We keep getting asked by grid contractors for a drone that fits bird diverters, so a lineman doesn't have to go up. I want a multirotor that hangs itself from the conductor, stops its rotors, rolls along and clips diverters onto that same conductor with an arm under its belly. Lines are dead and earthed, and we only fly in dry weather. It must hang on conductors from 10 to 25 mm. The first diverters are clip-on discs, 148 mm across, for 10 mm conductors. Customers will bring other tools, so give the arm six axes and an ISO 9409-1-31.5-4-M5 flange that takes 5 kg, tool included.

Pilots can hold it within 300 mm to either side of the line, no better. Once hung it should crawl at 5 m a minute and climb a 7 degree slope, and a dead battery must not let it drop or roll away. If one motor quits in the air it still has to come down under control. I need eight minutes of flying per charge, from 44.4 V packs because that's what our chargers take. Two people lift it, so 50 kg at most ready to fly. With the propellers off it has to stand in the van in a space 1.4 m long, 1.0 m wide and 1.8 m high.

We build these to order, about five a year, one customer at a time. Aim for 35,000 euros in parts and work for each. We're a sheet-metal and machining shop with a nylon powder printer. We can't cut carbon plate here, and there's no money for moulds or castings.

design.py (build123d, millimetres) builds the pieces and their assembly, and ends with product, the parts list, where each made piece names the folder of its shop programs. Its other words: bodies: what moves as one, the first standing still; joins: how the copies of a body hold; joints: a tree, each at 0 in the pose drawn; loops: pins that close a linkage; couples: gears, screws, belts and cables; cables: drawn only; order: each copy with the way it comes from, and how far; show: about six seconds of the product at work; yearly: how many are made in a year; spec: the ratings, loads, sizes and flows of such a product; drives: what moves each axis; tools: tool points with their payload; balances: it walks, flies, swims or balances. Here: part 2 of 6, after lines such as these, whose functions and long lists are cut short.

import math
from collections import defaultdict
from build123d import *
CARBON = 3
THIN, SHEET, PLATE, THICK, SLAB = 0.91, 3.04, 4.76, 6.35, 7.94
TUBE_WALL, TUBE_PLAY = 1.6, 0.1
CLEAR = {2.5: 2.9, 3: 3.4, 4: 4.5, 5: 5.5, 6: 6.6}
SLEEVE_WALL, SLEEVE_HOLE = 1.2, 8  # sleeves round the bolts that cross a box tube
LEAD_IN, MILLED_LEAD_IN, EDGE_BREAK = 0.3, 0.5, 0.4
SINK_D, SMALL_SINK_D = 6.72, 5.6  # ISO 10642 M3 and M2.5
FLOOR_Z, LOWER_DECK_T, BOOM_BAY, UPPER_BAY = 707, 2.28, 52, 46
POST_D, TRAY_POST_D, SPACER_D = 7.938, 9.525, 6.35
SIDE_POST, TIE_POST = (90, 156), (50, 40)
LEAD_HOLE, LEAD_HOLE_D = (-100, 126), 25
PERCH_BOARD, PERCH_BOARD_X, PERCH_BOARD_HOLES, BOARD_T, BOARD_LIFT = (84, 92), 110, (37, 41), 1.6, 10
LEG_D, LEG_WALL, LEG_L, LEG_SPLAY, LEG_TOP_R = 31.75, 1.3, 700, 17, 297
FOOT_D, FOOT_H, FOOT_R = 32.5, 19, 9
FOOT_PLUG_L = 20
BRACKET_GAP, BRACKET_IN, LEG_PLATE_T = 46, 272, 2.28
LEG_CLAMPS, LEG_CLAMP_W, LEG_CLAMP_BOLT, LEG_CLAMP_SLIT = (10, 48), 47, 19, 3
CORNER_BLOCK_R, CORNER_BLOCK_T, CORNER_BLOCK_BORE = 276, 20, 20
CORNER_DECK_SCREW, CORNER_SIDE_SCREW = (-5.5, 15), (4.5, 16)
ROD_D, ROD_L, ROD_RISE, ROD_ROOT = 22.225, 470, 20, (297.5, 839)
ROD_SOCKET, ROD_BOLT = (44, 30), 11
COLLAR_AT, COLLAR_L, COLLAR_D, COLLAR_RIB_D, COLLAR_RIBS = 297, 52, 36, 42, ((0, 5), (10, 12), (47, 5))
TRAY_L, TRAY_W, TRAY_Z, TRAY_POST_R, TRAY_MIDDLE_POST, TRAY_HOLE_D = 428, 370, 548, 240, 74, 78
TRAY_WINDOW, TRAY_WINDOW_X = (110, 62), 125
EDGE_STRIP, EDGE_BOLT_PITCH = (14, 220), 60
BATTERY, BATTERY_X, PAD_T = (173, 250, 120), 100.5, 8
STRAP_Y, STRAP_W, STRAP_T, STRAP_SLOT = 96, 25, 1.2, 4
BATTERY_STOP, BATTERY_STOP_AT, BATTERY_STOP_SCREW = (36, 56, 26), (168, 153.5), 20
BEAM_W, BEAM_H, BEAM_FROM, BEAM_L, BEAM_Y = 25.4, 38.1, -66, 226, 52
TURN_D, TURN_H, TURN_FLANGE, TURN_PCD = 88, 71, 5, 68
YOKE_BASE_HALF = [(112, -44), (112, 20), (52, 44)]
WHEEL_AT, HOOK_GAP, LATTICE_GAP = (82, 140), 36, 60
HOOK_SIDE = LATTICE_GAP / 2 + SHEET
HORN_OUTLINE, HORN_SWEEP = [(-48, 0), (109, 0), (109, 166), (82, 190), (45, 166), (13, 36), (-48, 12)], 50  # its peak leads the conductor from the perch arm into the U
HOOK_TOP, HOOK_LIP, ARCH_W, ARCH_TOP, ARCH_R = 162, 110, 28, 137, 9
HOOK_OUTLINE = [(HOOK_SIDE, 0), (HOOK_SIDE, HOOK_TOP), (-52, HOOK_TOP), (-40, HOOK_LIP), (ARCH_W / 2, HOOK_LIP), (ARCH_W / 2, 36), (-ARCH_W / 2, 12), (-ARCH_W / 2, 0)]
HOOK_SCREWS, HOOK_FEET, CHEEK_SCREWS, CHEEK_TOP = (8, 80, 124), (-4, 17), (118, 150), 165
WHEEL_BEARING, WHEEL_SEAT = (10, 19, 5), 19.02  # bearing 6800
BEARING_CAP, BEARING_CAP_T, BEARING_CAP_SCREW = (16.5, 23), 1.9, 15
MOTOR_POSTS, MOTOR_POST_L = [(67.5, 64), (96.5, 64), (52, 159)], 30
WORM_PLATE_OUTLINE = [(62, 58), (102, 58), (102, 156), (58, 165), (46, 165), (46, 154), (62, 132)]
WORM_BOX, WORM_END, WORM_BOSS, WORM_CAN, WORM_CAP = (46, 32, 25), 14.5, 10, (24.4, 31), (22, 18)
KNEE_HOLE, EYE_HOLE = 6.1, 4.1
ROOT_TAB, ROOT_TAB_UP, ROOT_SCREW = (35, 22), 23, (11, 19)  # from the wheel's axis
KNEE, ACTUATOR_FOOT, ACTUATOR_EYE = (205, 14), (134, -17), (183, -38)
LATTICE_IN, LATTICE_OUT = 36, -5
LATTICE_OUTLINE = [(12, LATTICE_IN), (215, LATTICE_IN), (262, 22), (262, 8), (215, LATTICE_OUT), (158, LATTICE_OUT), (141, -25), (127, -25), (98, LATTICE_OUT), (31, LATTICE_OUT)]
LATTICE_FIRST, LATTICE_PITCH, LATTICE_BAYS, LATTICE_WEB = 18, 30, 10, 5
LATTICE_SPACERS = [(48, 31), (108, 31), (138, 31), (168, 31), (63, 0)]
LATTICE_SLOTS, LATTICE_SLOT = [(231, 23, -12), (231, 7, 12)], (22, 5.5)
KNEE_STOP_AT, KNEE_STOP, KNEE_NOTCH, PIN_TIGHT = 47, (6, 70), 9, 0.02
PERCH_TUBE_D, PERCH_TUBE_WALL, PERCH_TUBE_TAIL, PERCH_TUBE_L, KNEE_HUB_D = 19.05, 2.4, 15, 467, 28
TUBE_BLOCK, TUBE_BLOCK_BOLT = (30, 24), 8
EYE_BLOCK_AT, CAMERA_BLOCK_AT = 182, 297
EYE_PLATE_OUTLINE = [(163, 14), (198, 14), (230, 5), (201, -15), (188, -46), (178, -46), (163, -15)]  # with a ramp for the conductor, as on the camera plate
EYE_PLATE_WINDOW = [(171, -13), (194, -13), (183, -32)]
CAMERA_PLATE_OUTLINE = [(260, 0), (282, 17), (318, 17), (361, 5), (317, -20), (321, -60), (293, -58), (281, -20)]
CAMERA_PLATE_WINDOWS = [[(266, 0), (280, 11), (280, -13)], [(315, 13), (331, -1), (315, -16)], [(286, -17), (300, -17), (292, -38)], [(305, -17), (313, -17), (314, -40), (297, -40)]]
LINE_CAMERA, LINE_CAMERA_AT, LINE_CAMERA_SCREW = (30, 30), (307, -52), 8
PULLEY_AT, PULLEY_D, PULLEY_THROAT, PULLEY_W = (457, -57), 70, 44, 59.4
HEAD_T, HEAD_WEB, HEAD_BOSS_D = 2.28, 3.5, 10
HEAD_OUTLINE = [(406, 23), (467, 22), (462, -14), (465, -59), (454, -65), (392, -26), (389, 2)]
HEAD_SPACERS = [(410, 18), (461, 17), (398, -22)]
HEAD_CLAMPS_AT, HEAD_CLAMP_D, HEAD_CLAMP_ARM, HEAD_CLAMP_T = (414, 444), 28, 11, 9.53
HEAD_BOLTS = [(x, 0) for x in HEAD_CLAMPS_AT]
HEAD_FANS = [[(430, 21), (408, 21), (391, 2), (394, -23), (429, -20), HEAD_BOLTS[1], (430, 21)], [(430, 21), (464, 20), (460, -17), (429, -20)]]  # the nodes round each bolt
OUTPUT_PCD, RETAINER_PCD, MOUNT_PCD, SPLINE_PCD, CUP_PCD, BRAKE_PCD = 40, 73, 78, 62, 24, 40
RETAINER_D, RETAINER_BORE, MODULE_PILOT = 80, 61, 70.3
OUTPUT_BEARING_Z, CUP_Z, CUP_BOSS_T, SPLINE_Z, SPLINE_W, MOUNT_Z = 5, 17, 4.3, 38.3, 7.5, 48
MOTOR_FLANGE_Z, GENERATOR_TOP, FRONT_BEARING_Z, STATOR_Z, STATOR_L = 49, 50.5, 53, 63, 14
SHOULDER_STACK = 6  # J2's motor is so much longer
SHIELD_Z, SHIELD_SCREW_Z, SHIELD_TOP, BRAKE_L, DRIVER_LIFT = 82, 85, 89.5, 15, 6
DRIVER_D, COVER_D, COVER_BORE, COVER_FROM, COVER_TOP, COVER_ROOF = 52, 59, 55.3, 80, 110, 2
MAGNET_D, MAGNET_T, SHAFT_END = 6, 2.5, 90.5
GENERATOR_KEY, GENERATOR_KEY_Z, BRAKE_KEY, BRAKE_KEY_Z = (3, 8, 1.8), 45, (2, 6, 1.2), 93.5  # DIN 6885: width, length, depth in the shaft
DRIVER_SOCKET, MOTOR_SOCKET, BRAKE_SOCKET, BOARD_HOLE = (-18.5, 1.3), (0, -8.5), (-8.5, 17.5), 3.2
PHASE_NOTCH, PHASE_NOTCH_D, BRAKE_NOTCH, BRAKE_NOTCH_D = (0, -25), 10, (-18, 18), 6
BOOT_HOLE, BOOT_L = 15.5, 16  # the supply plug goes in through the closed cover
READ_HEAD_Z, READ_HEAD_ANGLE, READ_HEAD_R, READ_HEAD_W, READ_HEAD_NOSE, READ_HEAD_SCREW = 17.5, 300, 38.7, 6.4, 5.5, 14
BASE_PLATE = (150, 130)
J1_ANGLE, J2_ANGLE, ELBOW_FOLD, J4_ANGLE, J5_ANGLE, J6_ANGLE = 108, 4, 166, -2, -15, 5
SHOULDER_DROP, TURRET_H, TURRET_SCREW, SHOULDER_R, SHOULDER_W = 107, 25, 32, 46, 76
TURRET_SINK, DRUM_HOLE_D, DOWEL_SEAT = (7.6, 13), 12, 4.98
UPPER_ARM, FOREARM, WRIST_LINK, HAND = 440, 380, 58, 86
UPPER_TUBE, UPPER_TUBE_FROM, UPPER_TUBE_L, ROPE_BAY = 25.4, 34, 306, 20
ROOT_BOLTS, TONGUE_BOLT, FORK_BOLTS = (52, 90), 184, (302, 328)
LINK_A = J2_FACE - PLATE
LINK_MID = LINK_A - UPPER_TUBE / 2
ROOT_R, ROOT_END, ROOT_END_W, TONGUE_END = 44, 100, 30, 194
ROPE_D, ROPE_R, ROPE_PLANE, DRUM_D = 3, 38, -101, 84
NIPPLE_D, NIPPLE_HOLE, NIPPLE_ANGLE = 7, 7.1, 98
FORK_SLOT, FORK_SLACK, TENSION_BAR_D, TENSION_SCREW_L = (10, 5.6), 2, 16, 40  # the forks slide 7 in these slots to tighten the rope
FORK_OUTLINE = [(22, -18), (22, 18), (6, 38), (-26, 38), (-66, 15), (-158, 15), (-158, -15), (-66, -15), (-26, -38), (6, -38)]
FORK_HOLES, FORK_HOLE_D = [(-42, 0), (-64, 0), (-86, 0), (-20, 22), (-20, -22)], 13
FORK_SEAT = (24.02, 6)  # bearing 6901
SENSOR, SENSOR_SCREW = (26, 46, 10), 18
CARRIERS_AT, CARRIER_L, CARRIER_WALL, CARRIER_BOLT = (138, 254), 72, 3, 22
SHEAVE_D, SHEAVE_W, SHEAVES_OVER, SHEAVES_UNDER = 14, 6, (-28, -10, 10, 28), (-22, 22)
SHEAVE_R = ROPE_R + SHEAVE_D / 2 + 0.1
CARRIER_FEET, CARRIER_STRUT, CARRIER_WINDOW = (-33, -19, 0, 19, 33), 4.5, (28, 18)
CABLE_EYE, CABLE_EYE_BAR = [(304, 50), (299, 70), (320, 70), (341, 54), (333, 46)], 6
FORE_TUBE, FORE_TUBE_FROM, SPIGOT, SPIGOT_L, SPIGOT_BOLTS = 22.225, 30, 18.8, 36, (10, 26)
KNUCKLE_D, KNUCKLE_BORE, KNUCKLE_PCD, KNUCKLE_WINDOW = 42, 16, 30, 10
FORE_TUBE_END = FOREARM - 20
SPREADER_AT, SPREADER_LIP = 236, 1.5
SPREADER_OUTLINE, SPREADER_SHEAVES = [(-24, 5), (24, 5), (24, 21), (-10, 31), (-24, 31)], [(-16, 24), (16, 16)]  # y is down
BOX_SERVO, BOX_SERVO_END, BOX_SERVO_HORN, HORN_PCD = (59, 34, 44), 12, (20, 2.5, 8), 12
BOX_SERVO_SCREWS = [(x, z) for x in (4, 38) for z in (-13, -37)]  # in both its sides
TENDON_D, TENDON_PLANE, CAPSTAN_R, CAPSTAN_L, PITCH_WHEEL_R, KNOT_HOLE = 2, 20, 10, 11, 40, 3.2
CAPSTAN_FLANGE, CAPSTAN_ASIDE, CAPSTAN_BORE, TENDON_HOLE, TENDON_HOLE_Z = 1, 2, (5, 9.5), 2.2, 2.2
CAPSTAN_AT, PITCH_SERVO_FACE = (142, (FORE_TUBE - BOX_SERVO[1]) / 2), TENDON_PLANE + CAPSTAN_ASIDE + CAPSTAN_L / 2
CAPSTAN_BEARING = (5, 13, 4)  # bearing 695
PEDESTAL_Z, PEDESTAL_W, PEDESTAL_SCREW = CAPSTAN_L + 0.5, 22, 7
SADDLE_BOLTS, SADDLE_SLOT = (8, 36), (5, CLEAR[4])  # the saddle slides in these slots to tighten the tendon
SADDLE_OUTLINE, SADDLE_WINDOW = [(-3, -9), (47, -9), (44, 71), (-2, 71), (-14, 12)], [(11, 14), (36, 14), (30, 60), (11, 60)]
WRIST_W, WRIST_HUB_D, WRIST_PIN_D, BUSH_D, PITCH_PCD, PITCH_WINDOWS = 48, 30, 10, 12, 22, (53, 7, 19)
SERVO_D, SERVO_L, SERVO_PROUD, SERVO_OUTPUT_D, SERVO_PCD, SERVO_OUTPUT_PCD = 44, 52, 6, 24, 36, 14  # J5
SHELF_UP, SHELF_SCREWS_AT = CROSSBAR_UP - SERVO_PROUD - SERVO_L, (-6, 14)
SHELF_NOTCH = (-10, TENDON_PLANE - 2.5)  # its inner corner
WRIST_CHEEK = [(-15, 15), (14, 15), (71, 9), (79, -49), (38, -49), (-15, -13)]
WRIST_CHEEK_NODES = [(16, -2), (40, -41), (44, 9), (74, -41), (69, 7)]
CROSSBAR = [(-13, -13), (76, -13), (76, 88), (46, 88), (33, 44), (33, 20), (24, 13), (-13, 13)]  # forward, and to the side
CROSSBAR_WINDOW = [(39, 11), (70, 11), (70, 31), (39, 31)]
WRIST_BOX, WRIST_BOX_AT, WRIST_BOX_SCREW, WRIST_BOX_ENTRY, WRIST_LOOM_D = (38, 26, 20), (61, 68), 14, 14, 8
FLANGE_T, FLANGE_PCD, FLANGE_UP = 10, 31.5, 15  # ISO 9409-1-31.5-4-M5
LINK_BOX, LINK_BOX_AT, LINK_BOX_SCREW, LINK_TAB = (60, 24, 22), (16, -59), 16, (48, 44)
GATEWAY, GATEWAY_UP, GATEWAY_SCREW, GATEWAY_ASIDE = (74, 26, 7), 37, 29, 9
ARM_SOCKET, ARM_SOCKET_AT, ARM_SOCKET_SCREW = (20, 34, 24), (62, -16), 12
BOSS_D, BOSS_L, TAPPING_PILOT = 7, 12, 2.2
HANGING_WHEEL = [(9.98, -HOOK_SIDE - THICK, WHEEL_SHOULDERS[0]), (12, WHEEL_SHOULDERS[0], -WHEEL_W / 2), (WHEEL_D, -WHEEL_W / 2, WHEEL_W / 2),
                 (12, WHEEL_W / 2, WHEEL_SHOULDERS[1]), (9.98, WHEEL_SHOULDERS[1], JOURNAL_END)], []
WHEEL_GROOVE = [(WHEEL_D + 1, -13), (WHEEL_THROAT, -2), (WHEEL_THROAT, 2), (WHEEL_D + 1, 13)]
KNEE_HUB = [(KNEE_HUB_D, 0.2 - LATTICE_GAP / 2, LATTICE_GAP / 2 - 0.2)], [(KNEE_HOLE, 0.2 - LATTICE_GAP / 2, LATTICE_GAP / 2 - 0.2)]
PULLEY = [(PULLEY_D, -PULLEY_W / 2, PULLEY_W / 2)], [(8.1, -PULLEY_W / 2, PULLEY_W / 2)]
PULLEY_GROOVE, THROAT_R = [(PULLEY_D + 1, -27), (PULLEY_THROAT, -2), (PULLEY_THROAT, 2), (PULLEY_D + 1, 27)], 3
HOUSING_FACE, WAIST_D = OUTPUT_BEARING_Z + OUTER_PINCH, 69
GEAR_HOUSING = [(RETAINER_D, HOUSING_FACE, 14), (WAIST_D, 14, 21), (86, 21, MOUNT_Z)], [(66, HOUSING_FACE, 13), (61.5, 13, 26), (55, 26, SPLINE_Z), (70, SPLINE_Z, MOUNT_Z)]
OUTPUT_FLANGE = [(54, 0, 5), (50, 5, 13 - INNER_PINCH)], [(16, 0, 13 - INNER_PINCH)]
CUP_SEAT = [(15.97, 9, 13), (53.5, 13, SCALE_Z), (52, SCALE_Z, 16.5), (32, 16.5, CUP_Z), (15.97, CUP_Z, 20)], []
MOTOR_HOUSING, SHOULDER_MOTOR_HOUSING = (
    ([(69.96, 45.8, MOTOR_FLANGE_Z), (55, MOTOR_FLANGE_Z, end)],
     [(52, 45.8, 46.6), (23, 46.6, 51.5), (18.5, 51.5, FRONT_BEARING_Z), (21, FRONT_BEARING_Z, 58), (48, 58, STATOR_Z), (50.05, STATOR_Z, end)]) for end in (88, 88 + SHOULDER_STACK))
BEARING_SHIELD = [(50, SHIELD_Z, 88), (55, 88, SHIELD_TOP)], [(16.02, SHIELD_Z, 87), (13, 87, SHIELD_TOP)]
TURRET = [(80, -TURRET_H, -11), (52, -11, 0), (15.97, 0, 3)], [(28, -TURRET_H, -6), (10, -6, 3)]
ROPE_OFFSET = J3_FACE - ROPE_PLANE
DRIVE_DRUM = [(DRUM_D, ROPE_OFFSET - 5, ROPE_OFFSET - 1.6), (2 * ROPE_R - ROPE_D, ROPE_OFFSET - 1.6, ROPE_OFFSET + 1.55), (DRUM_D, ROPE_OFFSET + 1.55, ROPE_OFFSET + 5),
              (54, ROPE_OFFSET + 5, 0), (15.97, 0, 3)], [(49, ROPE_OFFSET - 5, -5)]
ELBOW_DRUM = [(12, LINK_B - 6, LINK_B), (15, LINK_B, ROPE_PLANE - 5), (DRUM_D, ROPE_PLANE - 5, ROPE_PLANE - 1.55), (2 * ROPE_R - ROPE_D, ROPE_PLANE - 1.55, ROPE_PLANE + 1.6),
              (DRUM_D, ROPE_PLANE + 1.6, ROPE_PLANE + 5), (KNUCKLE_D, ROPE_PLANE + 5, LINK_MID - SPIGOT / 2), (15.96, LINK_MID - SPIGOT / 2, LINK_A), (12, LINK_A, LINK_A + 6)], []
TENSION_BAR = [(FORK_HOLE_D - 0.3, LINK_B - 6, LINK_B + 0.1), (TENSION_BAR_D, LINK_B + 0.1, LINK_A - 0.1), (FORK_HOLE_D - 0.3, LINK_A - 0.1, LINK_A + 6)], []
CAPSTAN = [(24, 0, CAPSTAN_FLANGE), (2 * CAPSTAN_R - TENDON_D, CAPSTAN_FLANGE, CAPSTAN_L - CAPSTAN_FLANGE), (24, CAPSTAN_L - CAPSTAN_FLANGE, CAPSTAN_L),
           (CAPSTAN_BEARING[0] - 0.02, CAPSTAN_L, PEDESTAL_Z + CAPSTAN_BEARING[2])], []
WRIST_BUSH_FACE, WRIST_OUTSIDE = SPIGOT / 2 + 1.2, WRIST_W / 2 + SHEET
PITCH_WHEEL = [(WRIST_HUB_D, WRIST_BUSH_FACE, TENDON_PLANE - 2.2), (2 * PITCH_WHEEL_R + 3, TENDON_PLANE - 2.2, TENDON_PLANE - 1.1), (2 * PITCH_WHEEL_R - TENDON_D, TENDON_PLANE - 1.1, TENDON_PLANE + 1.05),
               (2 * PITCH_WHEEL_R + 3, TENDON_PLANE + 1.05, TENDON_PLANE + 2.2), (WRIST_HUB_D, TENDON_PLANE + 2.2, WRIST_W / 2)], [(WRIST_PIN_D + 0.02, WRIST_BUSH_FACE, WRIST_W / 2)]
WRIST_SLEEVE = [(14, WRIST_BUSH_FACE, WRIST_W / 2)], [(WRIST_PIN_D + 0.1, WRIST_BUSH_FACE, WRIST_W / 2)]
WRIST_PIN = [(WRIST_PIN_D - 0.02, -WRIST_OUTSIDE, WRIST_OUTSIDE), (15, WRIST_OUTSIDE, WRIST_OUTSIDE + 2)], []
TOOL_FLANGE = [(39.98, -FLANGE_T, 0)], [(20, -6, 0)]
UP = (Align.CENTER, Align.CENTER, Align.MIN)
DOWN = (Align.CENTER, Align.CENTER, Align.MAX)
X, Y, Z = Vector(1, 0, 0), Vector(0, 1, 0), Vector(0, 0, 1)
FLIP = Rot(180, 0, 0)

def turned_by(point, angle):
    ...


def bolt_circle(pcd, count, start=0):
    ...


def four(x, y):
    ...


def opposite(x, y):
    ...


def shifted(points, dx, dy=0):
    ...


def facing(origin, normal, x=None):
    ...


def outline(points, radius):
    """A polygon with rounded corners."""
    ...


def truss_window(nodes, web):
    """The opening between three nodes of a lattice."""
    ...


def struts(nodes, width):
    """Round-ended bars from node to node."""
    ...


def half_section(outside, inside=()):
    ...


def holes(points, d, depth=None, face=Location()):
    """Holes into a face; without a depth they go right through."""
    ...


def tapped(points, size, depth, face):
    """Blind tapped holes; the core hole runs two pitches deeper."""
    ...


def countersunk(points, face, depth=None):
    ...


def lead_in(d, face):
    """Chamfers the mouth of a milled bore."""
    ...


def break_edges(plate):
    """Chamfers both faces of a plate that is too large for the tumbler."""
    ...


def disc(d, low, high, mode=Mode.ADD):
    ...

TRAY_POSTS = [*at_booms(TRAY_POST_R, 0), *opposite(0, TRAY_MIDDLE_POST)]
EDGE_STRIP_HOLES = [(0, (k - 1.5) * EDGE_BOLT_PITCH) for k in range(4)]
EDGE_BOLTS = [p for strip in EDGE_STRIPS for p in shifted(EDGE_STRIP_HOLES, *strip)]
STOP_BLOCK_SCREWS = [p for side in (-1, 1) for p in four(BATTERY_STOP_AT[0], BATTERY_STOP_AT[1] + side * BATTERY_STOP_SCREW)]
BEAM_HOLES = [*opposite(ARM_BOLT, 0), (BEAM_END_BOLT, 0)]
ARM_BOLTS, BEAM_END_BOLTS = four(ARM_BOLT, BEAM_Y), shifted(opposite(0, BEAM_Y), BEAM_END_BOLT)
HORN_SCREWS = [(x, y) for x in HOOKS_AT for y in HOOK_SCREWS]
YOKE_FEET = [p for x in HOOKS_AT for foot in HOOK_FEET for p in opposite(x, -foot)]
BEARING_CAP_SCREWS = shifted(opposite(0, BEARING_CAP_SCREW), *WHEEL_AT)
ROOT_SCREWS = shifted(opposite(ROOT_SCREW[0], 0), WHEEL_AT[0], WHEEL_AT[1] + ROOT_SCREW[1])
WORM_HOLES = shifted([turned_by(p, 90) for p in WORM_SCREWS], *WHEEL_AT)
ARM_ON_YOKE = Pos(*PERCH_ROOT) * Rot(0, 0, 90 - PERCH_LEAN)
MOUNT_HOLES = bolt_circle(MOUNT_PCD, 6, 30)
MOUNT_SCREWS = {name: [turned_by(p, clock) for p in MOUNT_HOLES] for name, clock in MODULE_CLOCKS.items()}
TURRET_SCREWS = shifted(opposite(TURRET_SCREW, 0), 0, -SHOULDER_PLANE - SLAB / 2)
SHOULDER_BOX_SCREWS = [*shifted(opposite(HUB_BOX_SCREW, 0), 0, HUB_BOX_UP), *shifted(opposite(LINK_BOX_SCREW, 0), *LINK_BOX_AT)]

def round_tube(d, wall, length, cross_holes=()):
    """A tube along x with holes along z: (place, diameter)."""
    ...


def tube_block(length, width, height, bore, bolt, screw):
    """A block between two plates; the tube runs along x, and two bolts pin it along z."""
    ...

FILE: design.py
def make_leg_clamp():
    """A slit collar between the leg plates; the leg runs along z."""
    with BuildPart() as clamp:
        with BuildSketch():
            RectangleRounded(BRACKET_GAP, LEG_CLAMP_W, 1)
            Circle(LEG_D / 2 + 0.05, mode=Mode.SUBTRACT)
            Rectangle(LEG_CLAMP_SLIT, LEG_CLAMP_W, align=(Align.CENTER, Align.MIN), mode=Mode.SUBTRACT)
        extrude(amount=SLAB)
        holes(opposite(0, LEG_CLAMP_BOLT), CLEAR[3], face=Pos(0, 0, SLAB / 2) * Rot(0, 90, 0))
    return clamp.part


def make_corner_block():
    """Ties the leg plates to the middle and the top deck."""
    with BuildPart() as block:
        Box(CORNER_BLOCK_T, BRACKET_GAP, UPPER_BAY)
        holes([(0, 0)], CORNER_BLOCK_BORE, face=Rot(0, 90, 0))
        for side in (-1, 1):
            tapped(shifted(opposite(0, CORNER_DECK_SCREW[1]), CORNER_DECK_SCREW[0]), 4, 9, facing(Z * side * UPPER_BAY / 2, Z * side, X))
            tapped(shifted(opposite(0, CORNER_SIDE_SCREW[1]), CORNER_SIDE_SCREW[0]), 4, 9, facing(Y * side * BRACKET_GAP / 2, Y * side, X))
    return block.part


def make_leg():
    return round_tube(LEG_D, LEG_WALL, LEG_L)


def make_foot():
    """A blunt tip with a plug; the leg's end stands on z = 0."""
    plug = LEG_D - 2 * LEG_WALL - 0.25
    with BuildPart() as foot:
        disc(FOOT_D, -FOOT_H, 0)
        fillet(foot.edges().sort_by(Axis.Z)[0], FOOT_R)
        disc(plug, 0, FOOT_PLUG_L)
        chamfer(foot.edges().sort_by(Axis.Z)[-1], 1)
        disc(plug - 7, 0, FOOT_PLUG_L, Mode.SUBTRACT)
    return foot.part


def make_leg_collar():
    with BuildPart() as collar:
        disc(COLLAR_D, 0, COLLAR_L)
        for start, width in COLLAR_RIBS:
            disc(COLLAR_RIB_D, start, start + width)
        Hole(LEG_D / 2 + 0.1)
    return collar.part


def make_guide_rod():
    return round_tube(ROD_D, TUBE_WALL, ROD_L, [(ROD_SOCKET[0] / 2 + side * ROD_BOLT, CLEAR[3]) for side in (-1, 1)])


def make_rod_socket():
    return tube_block(*ROD_SOCKET, BRACKET_GAP, ROD_D + TUBE_PLAY, ROD_BOLT, 3)


# ---------------------------------------------------------------- tray

def make_battery_tray():
    with BuildPart() as tray:
        with BuildSketch():
            RectangleRounded(TRAY_L, TRAY_W, 8)
            with Locations(*four(BATTERY_X, STRAP_Y)):
                with GridLocations(BATTERY[0] + STRAP_SLOT, 0, 2, 1):
                    SlotCenterToCenter(STRAP_W, STRAP_SLOT, rotation=90, mode=Mode.SUBTRACT)
            Circle(TRAY_HOLE_D / 2, mode=Mode.SUBTRACT)
            with Locations((TRAY_HOLE_D / 2, 0)):  # room for the J1 plug
                SlotOverall(30, 20, mode=Mode.SUBTRACT)
            with Locations(*opposite(TRAY_WINDOW_X, 0)):
                RectangleRounded(*TRAY_WINDOW, 12, mode=Mode.SUBTRACT)
            with Locations(*four(BATTERY_X - 20, 140)):  # vents
                with GridLocations(26, 0, 4, 1):
                    SlotOverall(50, 14, rotation=90, mode=Mode.SUBTRACT)
        extrude(amount=SHEET)
        break_edges(tray)
        holes([(0, LEAD_HOLE[1])], LEAD_HOLE_D)
        holes([*TRAY_POSTS, *ARM_BOLTS, *BEAM_END_BOLTS], CLEAR[5])
        holes(STOP_BLOCK_SCREWS, CLEAR[4])
        holes(EDGE_BOLTS, CLEAR[3])
    return tray.part


def make_edge_strip():
    with BuildPart() as strip:
        with BuildSketch():
            RectangleRounded(*EDGE_STRIP, 3)
        extrude(amount=CARBON)
        holes(EDGE_STRIP_HOLES, CLEAR[3])
    return strip.part


def make_battery_pad():
    with BuildPart() as pad:
        with BuildSketch():
            RectangleRounded(BATTERY[0] - 10, 50, 5)
        extrude(amount=PAD_T)
    return pad.part


def make_battery_stop():
    with BuildPart() as stop:
        with BuildSketch():
            RectangleRounded(*BATTERY_STOP[:2], 3)
        extrude(amount=BATTERY_STOP[2])
        with BuildSketch(Plane.XY.offset(4)):
            RectangleRounded(BATTERY_STOP[0] - 5, BATTERY_STOP[1] - 5, 1.5)
        extrude(amount=BATTERY_STOP[2], mode=Mode.SUBTRACT)
        holes(opposite(0, BATTERY_STOP_SCREW), CLEAR[4])
    return stop.part


def box_section(width, height):
    with BuildSketch(Plane.YZ) as sketch:
        Rectangle(width, height)
        Rectangle(width - 2 * TUBE_WALL, height - 2 * TUBE_WALL, mode=Mode.SUBTRACT)
    return sketch.sketch


def make_tray_beam():
    with BuildPart() as beam:
        extrude(Pos(BEAM_FROM, 0) * box_section(BEAM_W, BEAM_H), BEAM_L)
        holes(BEAM_HOLES, CLEAR[5])
        holes(BEAM_HOLES, SLEEVE_HOLE, BEAM_H, FLIP)
    return beam.part


def crush_sleeve(height):
    """Passes one wall of a box tube and stands on the other."""
    with BuildPart() as sleeve:
        Cylinder(POST_D / 2, height - TUBE_WALL, align=UP)
        Hole(POST_D / 2 - SLEEVE_WALL)
    return sleeve.part


def make_beam_sleeve():
    return crush_sleeve(BEAM_H)


def make_upper_tube_sleeve():
    return crush_sleeve(UPPER_TUBE)


def make_forearm_sleeve():
    return crush_sleeve(FORE_TUBE)


# ---------------------------------------------------------------- perch

def make_perch_foot_plate():
    """Leads the hanging weight from the turn actuator to the four tie posts."""
    with BuildPart() as plate:
        with BuildSketch():
            RectangleRounded(2 * TIE_POST[0] + 16, 2 * TIE_POST[1] + 16, 8)
        extrude(amount=SHEET)
        holes(four(*TIE_POST), CLEAR[4])
        holes(bolt_circle(TURN_PCD, 4), CLEAR[5])
    return plate.part


def make_yoke_base():
    with BuildPart() as base:
        extrude(outline([turned_by(p, turn) for turn in (0, 180) for p in YOKE_BASE_HALF], 6), PLATE)
        holes(bolt_circle(TURN_PCD, 4, 45), CLEAR[5])
        holes(YOKE_FEET, CLEAR[4])
        holes([(0, 0)], 30.2)
    return base.part


def wheel_seat(outside):
    """The bore for a wheel bearing, which goes in from this face, and the holes round it."""
    holes([WHEEL_AT], WHEEL_SEAT)
    lead_in(WHEEL_SEAT, Pos(*WHEEL_AT) * outside)
    holes(BEARING_CAP_SCREWS, 3)
    holes(ROOT_SCREWS, CLEAR[4])


def make_yoke_horn():
    """One stands on each side of the conductor; seen together they make the U."""
    with BuildPart() as horn:
        with BuildSketch() as sketch:
            add(outline(HORN_OUTLINE, 0))
            fillet(sketch.vertices().sort_by_distance(HORN_OUTLINE[-2])[0], HORN_SWEEP)
            levels = sketch.vertices().group_by(Axis.Y)
            fillet(levels[-2] + levels[-1], 7)
        extrude(amount=PLATE)
        wheel_seat(Pos(0, 0, PLATE))
        holes([*HORN_SCREWS, *MOTOR_POSTS], CLEAR[3])
    return horn.part


def make_hook_plate():
    """The conductor comes in sideways under its lip and rises into its arch."""
    with BuildPart() as hook:
        with BuildSketch():
            add(outline(HOOK_OUTLINE, 1))
            with Locations((0, HOOK_LIP)):
                RectangleRounded(ARCH_W, 2 * (ARCH_TOP - HOOK_LIP), ARCH_R, mode=Mode.SUBTRACT)
            with Locations((-ARCH_W / 2, HOOK_LIP)):  # lead-in
                Rectangle(5, 5, rotation=45, mode=Mode.SUBTRACT)
        extrude(amount=THICK)
        holes([(-HOOK_SIDE - THICK / 2, y) for y in CHEEK_SCREWS], CLEAR[3])
        for y in HOOK_SCREWS:
            tapped([(0, 0)], 3, 7, facing((HOOK_SIDE, y, THICK / 2), X))
        for x in HOOK_FEET:
            tapped([(0, 0)], 4, 11, facing((x, 0, THICK / 2), -Y))
    return hook.part


def make_hook_cheek():
    """Carries the wheel's far bearing between the lips of two hook plates."""
    with BuildPart() as cheek:
        with BuildSketch():
            with Locations((WHEEL_AT[0], HOOK_LIP)):
                RectangleRounded(HOOK_GAP, CHEEK_TOP - HOOK_LIP, 1.5, align=(Align.CENTER, Align.MIN))
        extrude(amount=THICK)
        wheel_seat(FLIP)
        for side in (-1, 1):
            for y in CHEEK_SCREWS:
                tapped([(0, 0)], 3, 7, facing((WHEEL_AT[0] + side * HOOK_GAP / 2, y, THICK / 2), X * side))
    return cheek.part


def make_bearing_cap():
    with BuildPart() as cap:
        with BuildSketch():
            Circle(BEARING_CAP[1] / 2)
            SlotCenterToCenter(2 * BEARING_CAP_SCREW, 8, rotation=90)
        extrude(amount=BEARING_CAP_T)
        holes([(0, 0)], BEARING_CAP[0])
        holes(opposite(0, BEARING_CAP_SCREW), CLEAR[3])
    return cap.part


def make_worm_motor_plate():
    with BuildPart() as plate:
        extrude(outline(WORM_PLATE_OUTLINE, 4), SHEET)
        holes([*MOTOR_POSTS, *WORM_HOLES], CLEAR[3])
        holes([WHEEL_AT], WORM_BOSS + 0.3)
        holes([(WHEEL_AT[0], 88)], 26)
    return plate.part


def turned_piece(rows):
    with BuildPart() as part:
        revolve(half_section(*rows), Axis.Z)
    return part.part


def vee_wheel(rows, groove):
    """Its vee centres conductors of 10 to 25 mm."""
    with BuildPart() as wheel:
        revolve(half_section(*rows), Axis.Z)
        with BuildSketch(Plane.XZ) as throat:
            add(outline([(d / 2, z) for d, z in groove], 0))
            fillet(throat.vertices().group_by(Axis.X)[0], THROAT_R)
        revolve(axis=Axis.Z, mode=Mode.SUBTRACT)
    return wheel.part


def make_hanging_wheel():
    return vee_wheel(HANGING_WHEEL, WHEEL_GROOVE)


def make_lattice_plate():
    on_the_yoke = ARM_ON_YOKE.inverse()
    nodes = [(LATTICE_FIRST + k * LATTICE_PITCH / 2, LATTICE_OUT + 3 if k % 2 else LATTICE_IN - 3) for k in range(LATTICE_BAYS + 2)]
    with BuildPart() as plate:
        with BuildSketch():
            add(outline(LATTICE_OUTLINE, 3))
            with Locations(on_the_yoke * Pos(*WHEEL_AT) * Pos(0, ROOT_TAB_UP)):  # this tab stands between the hook plates
                RectangleRounded(*ROOT_TAB, 4)
            for k in range(LATTICE_BAYS):
                add(truss_window(nodes[k:k + 3], LATTICE_WEB), mode=Mode.SUBTRACT)
            with Locations(*[Pos(x, y) * Rot(0, 0, angle) for x, y, angle in LATTICE_SLOTS]):
                SlotOverall(*LATTICE_SLOT, mode=Mode.SUBTRACT)
            with Locations((KNEE[0] + KNEE_STOP_AT, KNEE[1] + KNEE_STOP[0] / 2)):  # the knee's stop pin lands in this notch
                RectangleRounded(KNEE_NOTCH, 20, 2.5, align=(Align.CENTER, Align.MAX), mode=Mode.SUBTRACT)
        extrude(amount=SHEET)
        holes(LATTICE_SPACERS, CLEAR[3])
        holes([ACTUATOR_FOOT], EYE_HOLE)
        holes([KNEE], KNEE_HOLE)
        holes(ROOT_SCREWS, CLEAR[4], face=on_the_yoke)
    return plate.part


def make_knee_hub():
    with BuildPart() as hub:
        revolve(half_section(*KNEE_HUB), Axis.Z)
        holes([(0, 0)], PERCH_TUBE_D + TUBE_PLAY, face=Rot(0, 90, 0))
    return hub.part


def perch_tube(blocks):
    bolts = [(x + side * TUBE_BLOCK_BOLT, CLEAR[3]) for x in blocks for side in (-1, 1)] + [(x, CLEAR[4]) for x in HEAD_CLAMPS_AT]
    return round_tube(PERCH_TUBE_D, PERCH_TUBE_WALL, PERCH_TUBE_L, shifted([(0, KNEE_HOLE), (KNEE_STOP_AT, KNEE_STOP[0] - PIN_TIGHT), *bolts], PERCH_TUBE_TAIL))


def make_perch_tube():
    return perch_tube([EYE_BLOCK_AT])


def make_camera_tube():
    return perch_tube([EYE_BLOCK_AT, CAMERA_BLOCK_AT])


def make_head_clamp():
    """A ring on the tube, which runs along z, with an arm to each head plate; one bolt pins them all."""
    with BuildPart() as clamp:
        with BuildSketch() as sketch:
            Circle(HEAD_CLAMP_D / 2)
            Rectangle(LATTICE_GAP, HEAD_CLAMP_ARM)
            fillet([v for v in sketch.vertices() if abs(v.X) < HEAD_CLAMP_D / 2], 8)
        extrude(amount=HEAD_CLAMP_T / 2, both=True)
        holes([(0, 0)], PERCH_TUBE_D + TUBE_PLAY)
        lead_in(PERCH_TUBE_D + TUBE_PLAY, Pos(0, 0, -HEAD_CLAMP_T / 2) * FLIP)
        holes([(0, 0)], CLEAR[4], face=Rot(0, 90, 0))
    return clamp.part


def make_tube_block():
    return tube_block(*TUBE_BLOCK, TUBE_BLOCK[1], PERCH_TUBE_D + TUBE_PLAY, TUBE_BLOCK_BOLT, 3)


def make_eye_plate():
    with BuildPart() as plate:
        extrude(outline(EYE_PLATE_OUTLINE, 4), CARBON)
        extrude(outline(EYE_PLATE_WINDOW, 2), CARBON, mode=Mode.SUBTRACT)
        holes(shifted(opposite(TUBE_BLOCK_BOLT, 0), EYE_BLOCK_AT), CLEAR[3])
        holes([ACTUATOR_EYE], EYE_HOLE)
    return plate.part


def make_camera_plate():
    with BuildPart() as plate:
        extrude(outline(CAMERA_PLATE_OUTLINE, 5), CARBON)
        for window in CAMERA_PLATE_WINDOWS:
            extrude(outline(window, 1.6), CARBON, mode=Mode.SUBTRACT)
        holes([*shifted(opposite(TUBE_BLOCK_BOLT, 0), CAMERA_BLOCK_AT), *shifted(opposite(LINE_CAMERA_SCREW, 0), *LINE_CAMERA_AT)], CLEAR[3])
    return plate.part


def make_head_plate():
    with BuildPart() as plate:
        with BuildSketch():
            add(outline(HEAD_OUTLINE, 4))
            for bolt, fan in zip(HEAD_BOLTS, HEAD_FANS):
                for a, b in zip(fan, fan[1:]):
                    add(truss_window([bolt, a, b], HEAD_WEB), mode=Mode.SUBTRACT)
            with Locations(*HEAD_BOLTS):
                Circle(HEAD_BOSS_D / 2)
            with Locations(*HEAD_SPACERS):
                Circle(CLEAR[3] / 2 + HEAD_T + 0.2)
        extrude(amount=HEAD_T)
        holes(HEAD_SPACERS, CLEAR[3])
        holes([*HEAD_BOLTS, PULLEY_AT], CLEAR[4])
    return plate.part


def make_pulley():
    return vee_wheel(PULLEY, PULLEY_GROOVE)


def d_shaft(d, flat):
    """The section of a shaft with one flat, which looks along +x."""
    with BuildSketch() as sketch:
        Circle(d / 2)
        with Locations((flat, 0)):
            Rectangle(d, d, mode=Mode.SUBTRACT)
    return sketch.sketch


# ---------------------------------------------------------------- joint module

def make_gear_housing():
    with BuildPart() as housing:
        revolve(half_section(*GEAR_HOUSING), Axis.Z)
        holes(bolt_circle(RETAINER_PCD, 12), 3, 10, Pos(0, 0, HOUSING_FACE) * FLIP)
        tapped(bolt_circle(SPLINE_PCD, 12, 15), 3, 7, Pos(0, 0, SPLINE_Z))
        tapped(MOUNT_HOLES, 4, 10, Pos(0, 0, MOUNT_Z))
    return housing.part


def on_the_waist(r, angle=0):
    return Rot(0, 0, READ_HEAD_ANGLE + angle) * facing((r, 0, READ_HEAD_Z), X)


def make_encoder_housing():
    """The gear housing of J1 and J2, with a window for the output encoder's read head."""
    with BuildPart() as housing:
        add(make_gear_housing())
        holes([(0, 0)], READ_HEAD_NOSE, 5, on_the_waist(WAIST_D / 2))
        for side in (-1, 1):
            holes([(0, 0)], 2.5, 5, on_the_waist(WAIST_D / 2, side * READ_HEAD_SCREW))
    return housing.part


def make_bearing_retainer():
    with BuildPart() as ring:
        Cylinder(RETAINER_D / 2, SHEET, align=UP)
        Hole(RETAINER_BORE / 2)
        holes(bolt_circle(RETAINER_PCD, 6, 30), CLEAR[3])
        countersunk(bolt_circle(RETAINER_PCD, 6), Pos(0, 0, SHEET))
    return ring.part

def make_output_flange():
    with BuildPart() as flange:
        revolve(half_section(*OUTPUT_FLANGE), Axis.Z)
        holes(bolt_circle(OUTPUT_PCD, 12), 4)
        holes(bolt_circle(CUP_PCD, 8), 5)
    return flange.part


def make_cup_seat():
    """Centres the flexspline and clamps the output bearing's inner ring."""
    with BuildPart() as seat:
        revolve(half_section(*CUP_SEAT), Axis.Z)
        holes(bolt_circle(CUP_PCD, 8), CLEAR[5])
    return seat.part


def round_the_shield(d):
    return [Rot(0, 0, angle) * facing((d / 2, 0, SHIELD_SCREW_Z), X) for angle in (0, 120, 240)]


def motor_housing(rows, stack):
    with BuildPart() as housing:
        revolve(half_section(*rows), Axis.Z)
        holes(bolt_circle(SPLINE_PCD, 12, 15), CLEAR[3])
        for face in round_the_shield(COVER_D):
            holes([(0, 0)], CLEAR[3], 6, Pos(0, 0, stack) * face)
    return housing.part


def make_motor_housing():
    return motor_housing(MOTOR_HOUSING, 0)


def make_shoulder_motor_housing():
    return motor_housing(SHOULDER_MOTOR_HOUSING, SHOULDER_STACK)


def make_bearing_shield():
    with BuildPart() as shield:
        revolve(half_section(*BEARING_SHIELD), Axis.Z)
        holes(bolt_circle(BRAKE_PCD, 3, 90), 3)
        holes([PHASE_NOTCH], PHASE_NOTCH_D)
        for face in round_the_shield(BEARING_SHIELD[0][0][0]):
            tapped([(0, 0)], 3, 7, face)
    return shield.part


def make_brake_shield():
    """Of steel, since the brake's disc rubs on it."""
    return make_bearing_shield()


def key_seat(key, shaft_d, z):
    """The floor of a keyway on the +y side of a shaft."""
    return facing((0, shaft_d / 2 - key[2], z), Y, Z)


def shaft_keys(brake, stack=0):
    return [(GENERATOR_KEY, 9, GENERATOR_KEY_Z), (BRAKE_KEY, 6, BRAKE_KEY_Z + stack)][:2 if brake else 1]


def shaft_rows(brake, stack=0):
    steps = [(8.98, 38.5), (12, GENERATOR_TOP), (14.5, 58), (29, 59.5), (25.96, 61), (10.4, 79 + stack), (8, SHIELD_Z + stack), (5.98, 87 + stack)]
    ends = [*[z for _, z in steps[1:]], SHAFT_END + stack + brake]
    return [(*step, end) for step, end in zip(steps, ends)], []


def rotor_shaft(brake, stack=0):
    outside, _ = shaft_rows(brake, stack)
    with BuildPart() as shaft:
        revolve(half_section(outside), Axis.Z)
        tapped([(0, 0)], 3, 8, Pos(0, 0, outside[0][1]) * FLIP)
        for key, d, z in shaft_keys(brake, stack):
            with BuildSketch(Plane(key_seat(key, d, z))):
                SlotOverall(key[1], key[0])
            extrude(amount=key[0], mode=Mode.SUBTRACT)
    return shaft.part


def make_rotor_shaft():
    return rotor_shaft(0)


def make_brake_shaft():
    return rotor_shaft(BRAKE_L)


def make_shoulder_shaft():
    return rotor_shaft(BRAKE_L, SHOULDER_STACK)


def joint_cover(brake):
    top = COVER_TOP + brake
    with BuildPart() as cover:
        disc(COVER_D, COVER_FROM, top)
        fillet(cover.edges().sort_by(Axis.Z)[-1], 2.5)
        disc(COVER_BORE, COVER_FROM, top - COVER_ROOF, Mode.SUBTRACT)
        chamfer(cover.edges().group_by(Axis.Z)[0], 0.4)
        for face in round_the_shield(COVER_D):
            holes([(0, 0)], CLEAR[3], 6, face)
        holes([DRIVER_SOCKET], BOOT_HOLE, COVER_ROOF, Pos(0, 0, top))
    return cover.part


def make_joint_cover():
    return joint_cover(0)


def make_brake_cover():
    return joint_cover(BRAKE_L)


def make_driver_board():
    with BuildPart() as board:
        Cylinder(DRIVER_D / 2, BOARD_T, align=UP)
        holes(bolt_circle(BRAKE_PCD, 3, 90), BOARD_HOLE)
        holes([PHASE_NOTCH], PHASE_NOTCH_D)
        holes([BRAKE_NOTCH], BRAKE_NOTCH_D)
    return board.part


def make_perch_board():
    with BuildPart() as board:
        Box(*PERCH_BOARD, BOARD_T, align=UP)
        holes(four(*PERCH_BOARD_HOLES), BOARD_HOLE)
    return board.part


# ---------------------------------------------------------------- manipulator

def make_arm_base():
    with BuildPart() as plate:
        with BuildSketch():
            RectangleRounded(*BASE_PLATE, 10)
        extrude(amount=PLATE)
        holes([(0, 0)], MODULE_PILOT)
        holes([*MOUNT_SCREWS["J1"], *shifted(opposite(0, ARM_SOCKET_SCREW), *ARM_SOCKET_AT)], CLEAR[4])
        holes(ARM_BOLTS, CLEAR[5])
        holes([ARM_SOCKET_AT], 10)
    return plate.part


def make_turret():
    with BuildPart() as turret:
        revolve(half_section(*TURRET), Axis.Z)
        holes(bolt_circle(OUTPUT_PCD, 6), CLEAR[4])
        holes(bolt_circle(OUTPUT_PCD, 6), *TURRET_SINK, Pos(0, 0, -TURRET_H) * FLIP)
        holes(TURRET_SCREWS, CLEAR[5])
    return turret.part


def make_shoulder_plate():
    top = SHOULDER_DROP - TURRET_H
    with BuildPart() as plate:
        with BuildSketch():
            Circle(SHOULDER_R)
            half = [(SHOULDER_R, 0), (SHOULDER_R, top - 8), (SHOULDER_W / 2, top)]
            Polygon(*half, *[(-x, y) for x, y in half[::-1]], align=None)
            with Locations((LINK_BOX_AT[0], LINK_BOX_AT[1] - 8)):
                RectangleRounded(*LINK_TAB, 5, align=(Align.CENTER, Align.MIN))
        extrude(amount=SLAB)
        holes([(0, 0)], MODULE_PILOT)
        holes([*MOUNT_SCREWS["J2"], *SHOULDER_BOX_SCREWS], CLEAR[4])
        tapped(opposite(TURRET_SCREW, 0), 5, 13, facing((0, top, SLAB / 2), Y, X))
        tapped(opposite(GATEWAY_SCREW, 0), 3, 7, facing((-SHOULDER_R, GATEWAY_UP, SLAB / 2), -X, Y))
    return plate.part


def root_outline():
    with BuildSketch() as sketch:
        Circle(ROOT_R)
        add(outline([turned_by((ROOT_R, 0), -70), (ROOT_END, -ROOT_END_W / 2), (ROOT_END, ROOT_END_W / 2), turned_by((ROOT_R, 0), 70)], 0))
        RectangleRounded(TONGUE_END, ROOT_END_W, 8, align=(Align.MIN, Align.CENTER))  # a tongue along the tube
    return sketch.sketch


def make_inner_root_plate():
    with BuildPart() as plate:
        extrude(root_outline(), PLATE)
        holes(bolt_circle(OUTPUT_PCD, 12, -J2_ANGLE), CLEAR[4])
        holes([(x, 0) for x in (*ROOT_BOLTS, TONGUE_BOLT)], CLEAR[5])
        holes(CARRIER_BOLTS[:2], SLEEVE_HOLE)  # room for the carrier's nuts
        holes([(0, 0), *bolt_circle(64, 6, 30 - J2_ANGLE)], 14)
    return plate.part


def make_outer_root_plate():
    with BuildPart() as plate:
        extrude(root_outline(), PLATE)
        holes(bolt_circle(RETAINER_PCD, 6, 30), CLEAR[3])
        holes([(x, 0) for x in (*ROOT_BOLTS, TONGUE_BOLT)], CLEAR[5])
        holes(CARRIER_BOLTS[:2], SLEEVE_HOLE)  # for a key to the carrier's bolts
        holes([(0, 0)], 56)
    return plate.part


LINK_BOLTS = [(x, 0) for x in (*ROOT_BOLTS, TONGUE_BOLT, *FORK_BOLTS)]
CARRIER_BOLTS = [(x + side * CARRIER_BOLT, 0) for x in CARRIERS_AT for side in (-1, 1)]


def make_upper_tube():
    with BuildPart() as tube:
        extrude(box_section(UPPER_TUBE, UPPER_TUBE), UPPER_TUBE_L)
        holes(shifted(LINK_BOLTS, -UPPER_TUBE_FROM), CLEAR[5])
        holes(shifted(CARRIER_BOLTS, -UPPER_TUBE_FROM), CLEAR[3])
        holes(shifted(LINK_BOLTS + CARRIER_BOLTS, -UPPER_TUBE_FROM), SLEEVE_HOLE, UPPER_TUBE)
    return tube.part


SHEAVES = [*[(x, SHEAVE_R) for x in SHEAVES_OVER], *[(x, -SHEAVE_R) for x in SHEAVES_UNDER]]
SHEAVE_SEAT = ROPE_PLANE + SHEAVE_W / 2 - (LINK_A - UPPER_TUBE)


def make_sheave_carrier():
    """Lies against the tube's side on z = 0; its sheaves keep both runs of the rope in line."""
    rail = (UPPER_TUBE + CARRIER_WALL) / 2 + 0.15
    with BuildPart() as carrier:
        with BuildSketch():
            RectangleRounded(CARRIER_L, 2 * (rail + CARRIER_WALL), 1)
            RectangleRounded(*CARRIER_WINDOW, 4, mode=Mode.SUBTRACT)
            for side, feet, sheaves in ((1, CARRIER_FEET, SHEAVES_OVER), (-1, CARRIER_FEET[::2], SHEAVES_UNDER)):
                for k, x in enumerate(sheaves):
                    add(struts([(feet[k], side * rail), (x, side * SHEAVE_R), (feet[k + 1], side * rail)], CARRIER_STRUT))
            add(struts([(SHEAVES_OVER[0], SHEAVE_R), (SHEAVES_OVER[-1], SHEAVE_R)], CARRIER_STRUT + 1))
            with Locations(*SHEAVES):
                Circle(4.5)
        extrude(amount=-CARRIER_WALL)
        with Locations(*opposite(0, rail)):
            Box(CARRIER_L, CARRIER_WALL, 10, align=UP)
        with Locations(*SHEAVES):
            Cylinder(4, -SHEAVE_SEAT - 0.6, align=DOWN)
            Cylinder(2.6, -SHEAVE_SEAT, align=DOWN)
        holes(SHEAVES, TAPPING_PILOT)
        holes(opposite(CARRIER_BOLT, 0), CLEAR[3])
    return carrier.part


def make_cable_eye():
    """Sits on the two spacers of the outer elbow fork, and keeps the elbow sensor's lead off the rope."""
    feet = [(x, 0) for x in FORK_BOLTS]
    with BuildPart() as eye:
        with BuildSketch():
            add(struts([*CABLE_EYE, CABLE_EYE[0]], CABLE_EYE_BAR))
            add(struts([CABLE_EYE[0], *feet, CABLE_EYE[-1]], CABLE_EYE_BAR - 1))
        extrude(amount=-CABLE_EYE_BAR)
        with Locations(*feet):
            Cylinder(7.5, ROPE_BAY - 0.3, align=DOWN)
        holes(feet, 10.25)
    return eye.part


def make_elbow_fork():
    """The bearing goes in from z = 0, the inner face."""
    with BuildPart() as fork:
        extrude(outline(FORK_OUTLINE, 8), SLAB)
        holes([(0, 0)], 20)
        holes([(0, 0)], *FORK_SEAT, FLIP)
        lead_in(FORK_SEAT[0], FLIP)
        with BuildSketch():
            with Locations(*[(x - UPPER_ARM + FORK_SLACK - FORK_SLOT[0] / 2, 0) for x in FORK_BOLTS]):
                SlotCenterToCenter(*FORK_SLOT)
        extrude(amount=SLAB, mode=Mode.SUBTRACT)
        holes(FORK_HOLES, FORK_HOLE_D)
        holes(opposite(0, SENSOR_SCREW), 3)
    return fork.part


def make_tension_bar():
    """Lies in both forks; its screw pushes them away from the tube."""
    with BuildPart() as bar:
        revolve(half_section(*TENSION_BAR), Axis.Z)
        holes([(0, LINK_MID)], 5, face=Location(Plane.YZ))
    return bar.part


def nipple_hole(z, angle):
    holes([(0, 0)], NIPPLE_HOLE, (DRUM_D + NIPPLE_HOLE) / 2 - ROPE_R, Rot(0, 0, angle) * facing((DRUM_D / 2, 0, z), X))


def make_drive_drum():
    with BuildPart() as drum:
        revolve(half_section(*DRIVE_DRUM), Axis.Z)
        holes(bolt_circle(OUTPUT_PCD, 6), CLEAR[4])
        nipple_hole(ROPE_OFFSET, -NIPPLE_ANGLE)
    return drum.part


def make_elbow_drum():
    with BuildPart() as drum:
        revolve(half_section(*ELBOW_DRUM), Axis.Z)
        holes(bolt_circle(KNUCKLE_PCD, 4, 45), CLEAR[4])
        holes(bolt_circle(57, 8, NIPPLE_ANGLE + ELBOW_FOLD + 22.5), DRUM_HOLE_D)
        nipple_hole(ROPE_PLANE, NIPPLE_ANGLE + ELBOW_FOLD + 180)
    return drum.part


def make_elbow_knuckle():
    with BuildPart() as knuckle:
        with BuildSketch() as sketch:
            Circle(KNUCKLE_D / 2)
            Rectangle(FORE_TUBE_FROM + SPIGOT_L, SPIGOT, align=(Align.MIN, Align.CENTER))
            fillet([v for v in sketch.vertices() if 0 < v.X < KNUCKLE_D / 2], 8)
        extrude(amount=SPIGOT / 2, both=True)
        chamfer(knuckle.edges().group_by(Axis.X)[-1], 2 * MILLED_LEAD_IN)
        holes([(0, 0)], KNUCKLE_BORE)
        lead_in(KNUCKLE_BORE, Pos(0, 0, -SPIGOT / 2) * FLIP)
        holes(bolt_circle(KNUCKLE_PCD, 4, 45), 4)
        holes([(FORE_TUBE_FROM + x, 0) for x in SPIGOT_BOLTS], CLEAR[4], face=Rot(90, 0, 0))
    return knuckle.part


FOREARM_BOLTS = [*[(CAPSTAN_AT[0] + x, 0) for x in SADDLE_BOLTS], (SPREADER_AT, 0)]


def make_forearm_tube():
    length = FORE_TUBE_END - FORE_TUBE_FROM
    with BuildPart() as tube:
        extrude(box_section(FORE_TUBE, FORE_TUBE), length)
        sleeved = shifted(FOREARM_BOLTS, -FORE_TUBE_FROM)
        holes([*sleeved, *[(x, 0) for s in SPIGOT_BOLTS for x in (s, length - s)]], CLEAR[4], face=Rot(90, 0, 0))
        holes(sleeved, SLEEVE_HOLE, FORE_TUBE, Rot(90, 0, 0))
    return tube.part


def make_spreader():
    """Sits under the forearm; its two sheaves hold the tendon's runs off the tube."""
    half, seat = FORE_TUBE / 2 + SPREADER_LIP, TENDON_PLANE - SHEAVE_W / 2
    with BuildPart() as spreader:
        extrude(outline(SPREADER_OUTLINE, 3), half, both=True)
        Box(FOREARM, FORE_TUBE, FORE_TUBE + 0.3, mode=Mode.SUBTRACT)
        with Locations((0, FORE_TUBE / 2 + 4)):  # room for the bolt's head
            Box(16, FORE_TUBE, FORE_TUBE - 2, align=(Align.CENTER, Align.MIN, Align.CENTER), mode=Mode.SUBTRACT)
        with Locations(*SPREADER_SHEAVES):
            Cylinder(4, seat - 0.6, align=UP)
            Cylinder(2.8, seat, align=UP)
        holes(SPREADER_SHEAVES, 3.2)
        holes([(0, 0)], CLEAR[4], face=Rot(90, 0, 0))
    return spreader.part


PEDESTAL_SCREWS = shifted(opposite(PEDESTAL_SCREW, 0), 0, PITCH_SERVO_FACE - PEDESTAL_Z - PLATE / 2)


def make_servo_saddle():
    """Lies under the forearm tube, which runs along x, and carries the pitch servo beside it."""
    with BuildPart() as saddle:
        with BuildSketch():
            add(outline(SADDLE_OUTLINE, 4))
            add(outline(SADDLE_WINDOW, 5), mode=Mode.SUBTRACT)
            with Locations(*[(x, 0) for x in SADDLE_BOLTS]):
                SlotCenterToCenter(*SADDLE_SLOT, mode=Mode.SUBTRACT)
        extrude(amount=SHEET)
        holes([(x, PITCH_SERVO_FACE - z) for x, z in BOX_SERVO_SCREWS], CLEAR[3])
        holes(PEDESTAL_SCREWS, CLEAR[2.5])
    return saddle.part


def make_capstan():
    """The tendon's middle is knotted in the bore; each half comes out beside its flange and winds inward, onto the room that the other leaves."""
    with BuildPart() as capstan:
        revolve(half_section(*CAPSTAN), Axis.Z)
        with Locations(*[(x, y, CAPSTAN_L) for x, y in bolt_circle(HORN_PCD, 4, 45)]):
            CounterSinkHole(CLEAR[2.5] / 2, SMALL_SINK_D / 2, counter_sink_angle=90)
        holes([(0, 0)], *CAPSTAN_BORE, FLIP)
        for side, z in ((1, TENDON_HOLE_Z), (-1, CAPSTAN_L - TENDON_HOLE_Z)):
            holes([(0, 0)], TENDON_HOLE, CAPSTAN_R, facing((side * CAPSTAN_R, 0, z), X * side))
    return capstan.part


def make_capstan_pedestal():
    """Stands on the saddle; its bearing carries the capstan's free end."""
    foot = facing((0, -BOX_SERVO[1] / 2, PLATE / 2), -Y, X)
    with BuildPart() as pedestal:
        with BuildSketch():
            Circle(PEDESTAL_W / 2)
            Rectangle(PEDESTAL_W, BOX_SERVO[1] / 2, align=(Align.CENTER, Align.MAX))
        extrude(amount=PLATE)
        holes([(0, 0)], CAPSTAN_BEARING[1])
        tapped(opposite(PEDESTAL_SCREW, 0), 2.5, 6, foot)
    return pedestal.part


def make_pitch_wheel():
    pcd, count, size = PITCH_WINDOWS
    with BuildPart() as wheel:
        revolve(half_section(*PITCH_WHEEL), Axis.Z)
        holes(bolt_circle(PITCH_PCD, 4, 45), 3)
        holes(bolt_circle(pcd, count), size)
        holes([(0, 0)], KNOT_HOLE, 10, facing((PITCH_WHEEL[0][1][0] / 2, 0, TENDON_PLANE), X))  # both ends of the tendon are knotted in a window
    return wheel.part


def make_wrist_knuckle():
    """The forearm's end; its spigot lies along x."""
    reach = FOREARM - FORE_TUBE_END
    with BuildPart() as knuckle:
        with BuildSketch():
            Circle(SPIGOT / 2)
            Rectangle(reach + SPIGOT_L, SPIGOT, align=(Align.MIN, Align.CENTER))
        extrude(amount=SPIGOT / 2, both=True)
        chamfer(knuckle.edges().group_by(Axis.X)[-1], 2 * MILLED_LEAD_IN)
        holes([(0, 0)], BUSH_D)
        holes([(reach - 3, 0), (reach + sum(SPIGOT_BOLTS) / 2, 0)], KNUCKLE_WINDOW)  # for lightness
        holes([(reach + x, 0) for x in SPIGOT_BOLTS], CLEAR[4], face=Rot(90, 0, 0))
    return knuckle.part


def make_wrist_pin():
    with BuildPart() as pin:
        revolve(half_section(*WRIST_PIN), Axis.Z)
        tapped([(0, 0)], 5, 11, Pos(0, 0, -WRIST_OUTSIDE) * FLIP)
    return pin.part


def make_wrist_sleeve():
    return turned_piece(WRIST_SLEEVE)


SHELF_SCREWS = [(WRIST_LINK + x, SHELF_UP - THICK / 2) for x in SHELF_SCREWS_AT]


def make_wrist_cheek():
    with BuildPart() as cheek:
        with BuildSketch():
            add(outline(WRIST_CHEEK, 7))
            for k in range(len(WRIST_CHEEK_NODES) - 2):
                add(truss_window(WRIST_CHEEK_NODES[k:k + 3], 5), mode=Mode.SUBTRACT)
        extrude(amount=SHEET)
        holes([(0, 0)], WRIST_PIN_D)
        holes([*bolt_circle(PITCH_PCD, 4, 45), *SHELF_SCREWS], CLEAR[3])
    return cheek.part


def make_wrist_shelf():
    """Joins the two cheeks; the yaw actuator stands on it."""
    with BuildPart() as shelf:
        with BuildSketch():
            RectangleRounded(SERVO_D + 2, WRIST_W, 6)
            with Locations(SHELF_NOTCH):  # the tendon's lower run passes here when the wrist is pitched right down
                RectangleRounded(SERVO_D, WRIST_W, 2, align=(Align.MAX, Align.MIN), mode=Mode.SUBTRACT)
        extrude(amount=THICK)
        holes([(0, 0)], 26)
        holes(bolt_circle(SERVO_PCD, 4), CLEAR[3])
        for side in (-1, 1):
            tapped([(x, 0) for x in SHELF_SCREWS_AT], 3, 8, facing((0, side * WRIST_W / 2, THICK / 2), Y * side, X))
    return shelf.part


ROLL_SERVO_SCREWS = [(HAND - FLANGE_T + z, x) for x, z in BOX_SERVO_SCREWS]
WRIST_BOX_SCREWS = shifted(opposite(0, WRIST_BOX_SCREW), *WRIST_BOX_AT)


def make_wrist_crossbar():
    """Turns on the yaw actuator; the roll servo and the loom's junction box hang under it."""
    with BuildPart() as bar:
        extrude(outline(CROSSBAR, 5), PLATE)
        extrude(outline(CROSSBAR_WINDOW, 4), PLATE, mode=Mode.SUBTRACT)
        holes([*bolt_circle(SERVO_OUTPUT_PCD, 4, 45), *ROLL_SERVO_SCREWS, *WRIST_BOX_SCREWS], CLEAR[3])
        holes([WRIST_BOX_AT], WRIST_BOX_ENTRY)
    return bar.part


def make_tool_flange():
    with BuildPart() as flange:
        revolve(half_section(*TOOL_FLANGE), Axis.Z)
        holes(bolt_circle(HORN_PCD, 4, 45), CLEAR[2.5])
        holes(bolt_circle(FLANGE_PCD, 4, 45), 5)
        holes([(0, FLANGE_PCD / 2)], DOWEL_SEAT)
    return flange.part


# ---------------------------------------------------------------- tool

def across_tool(x):
    """A face across the tool that looks along +x; its points are (y, z)."""
    return Location(Plane.YZ.offset(x))
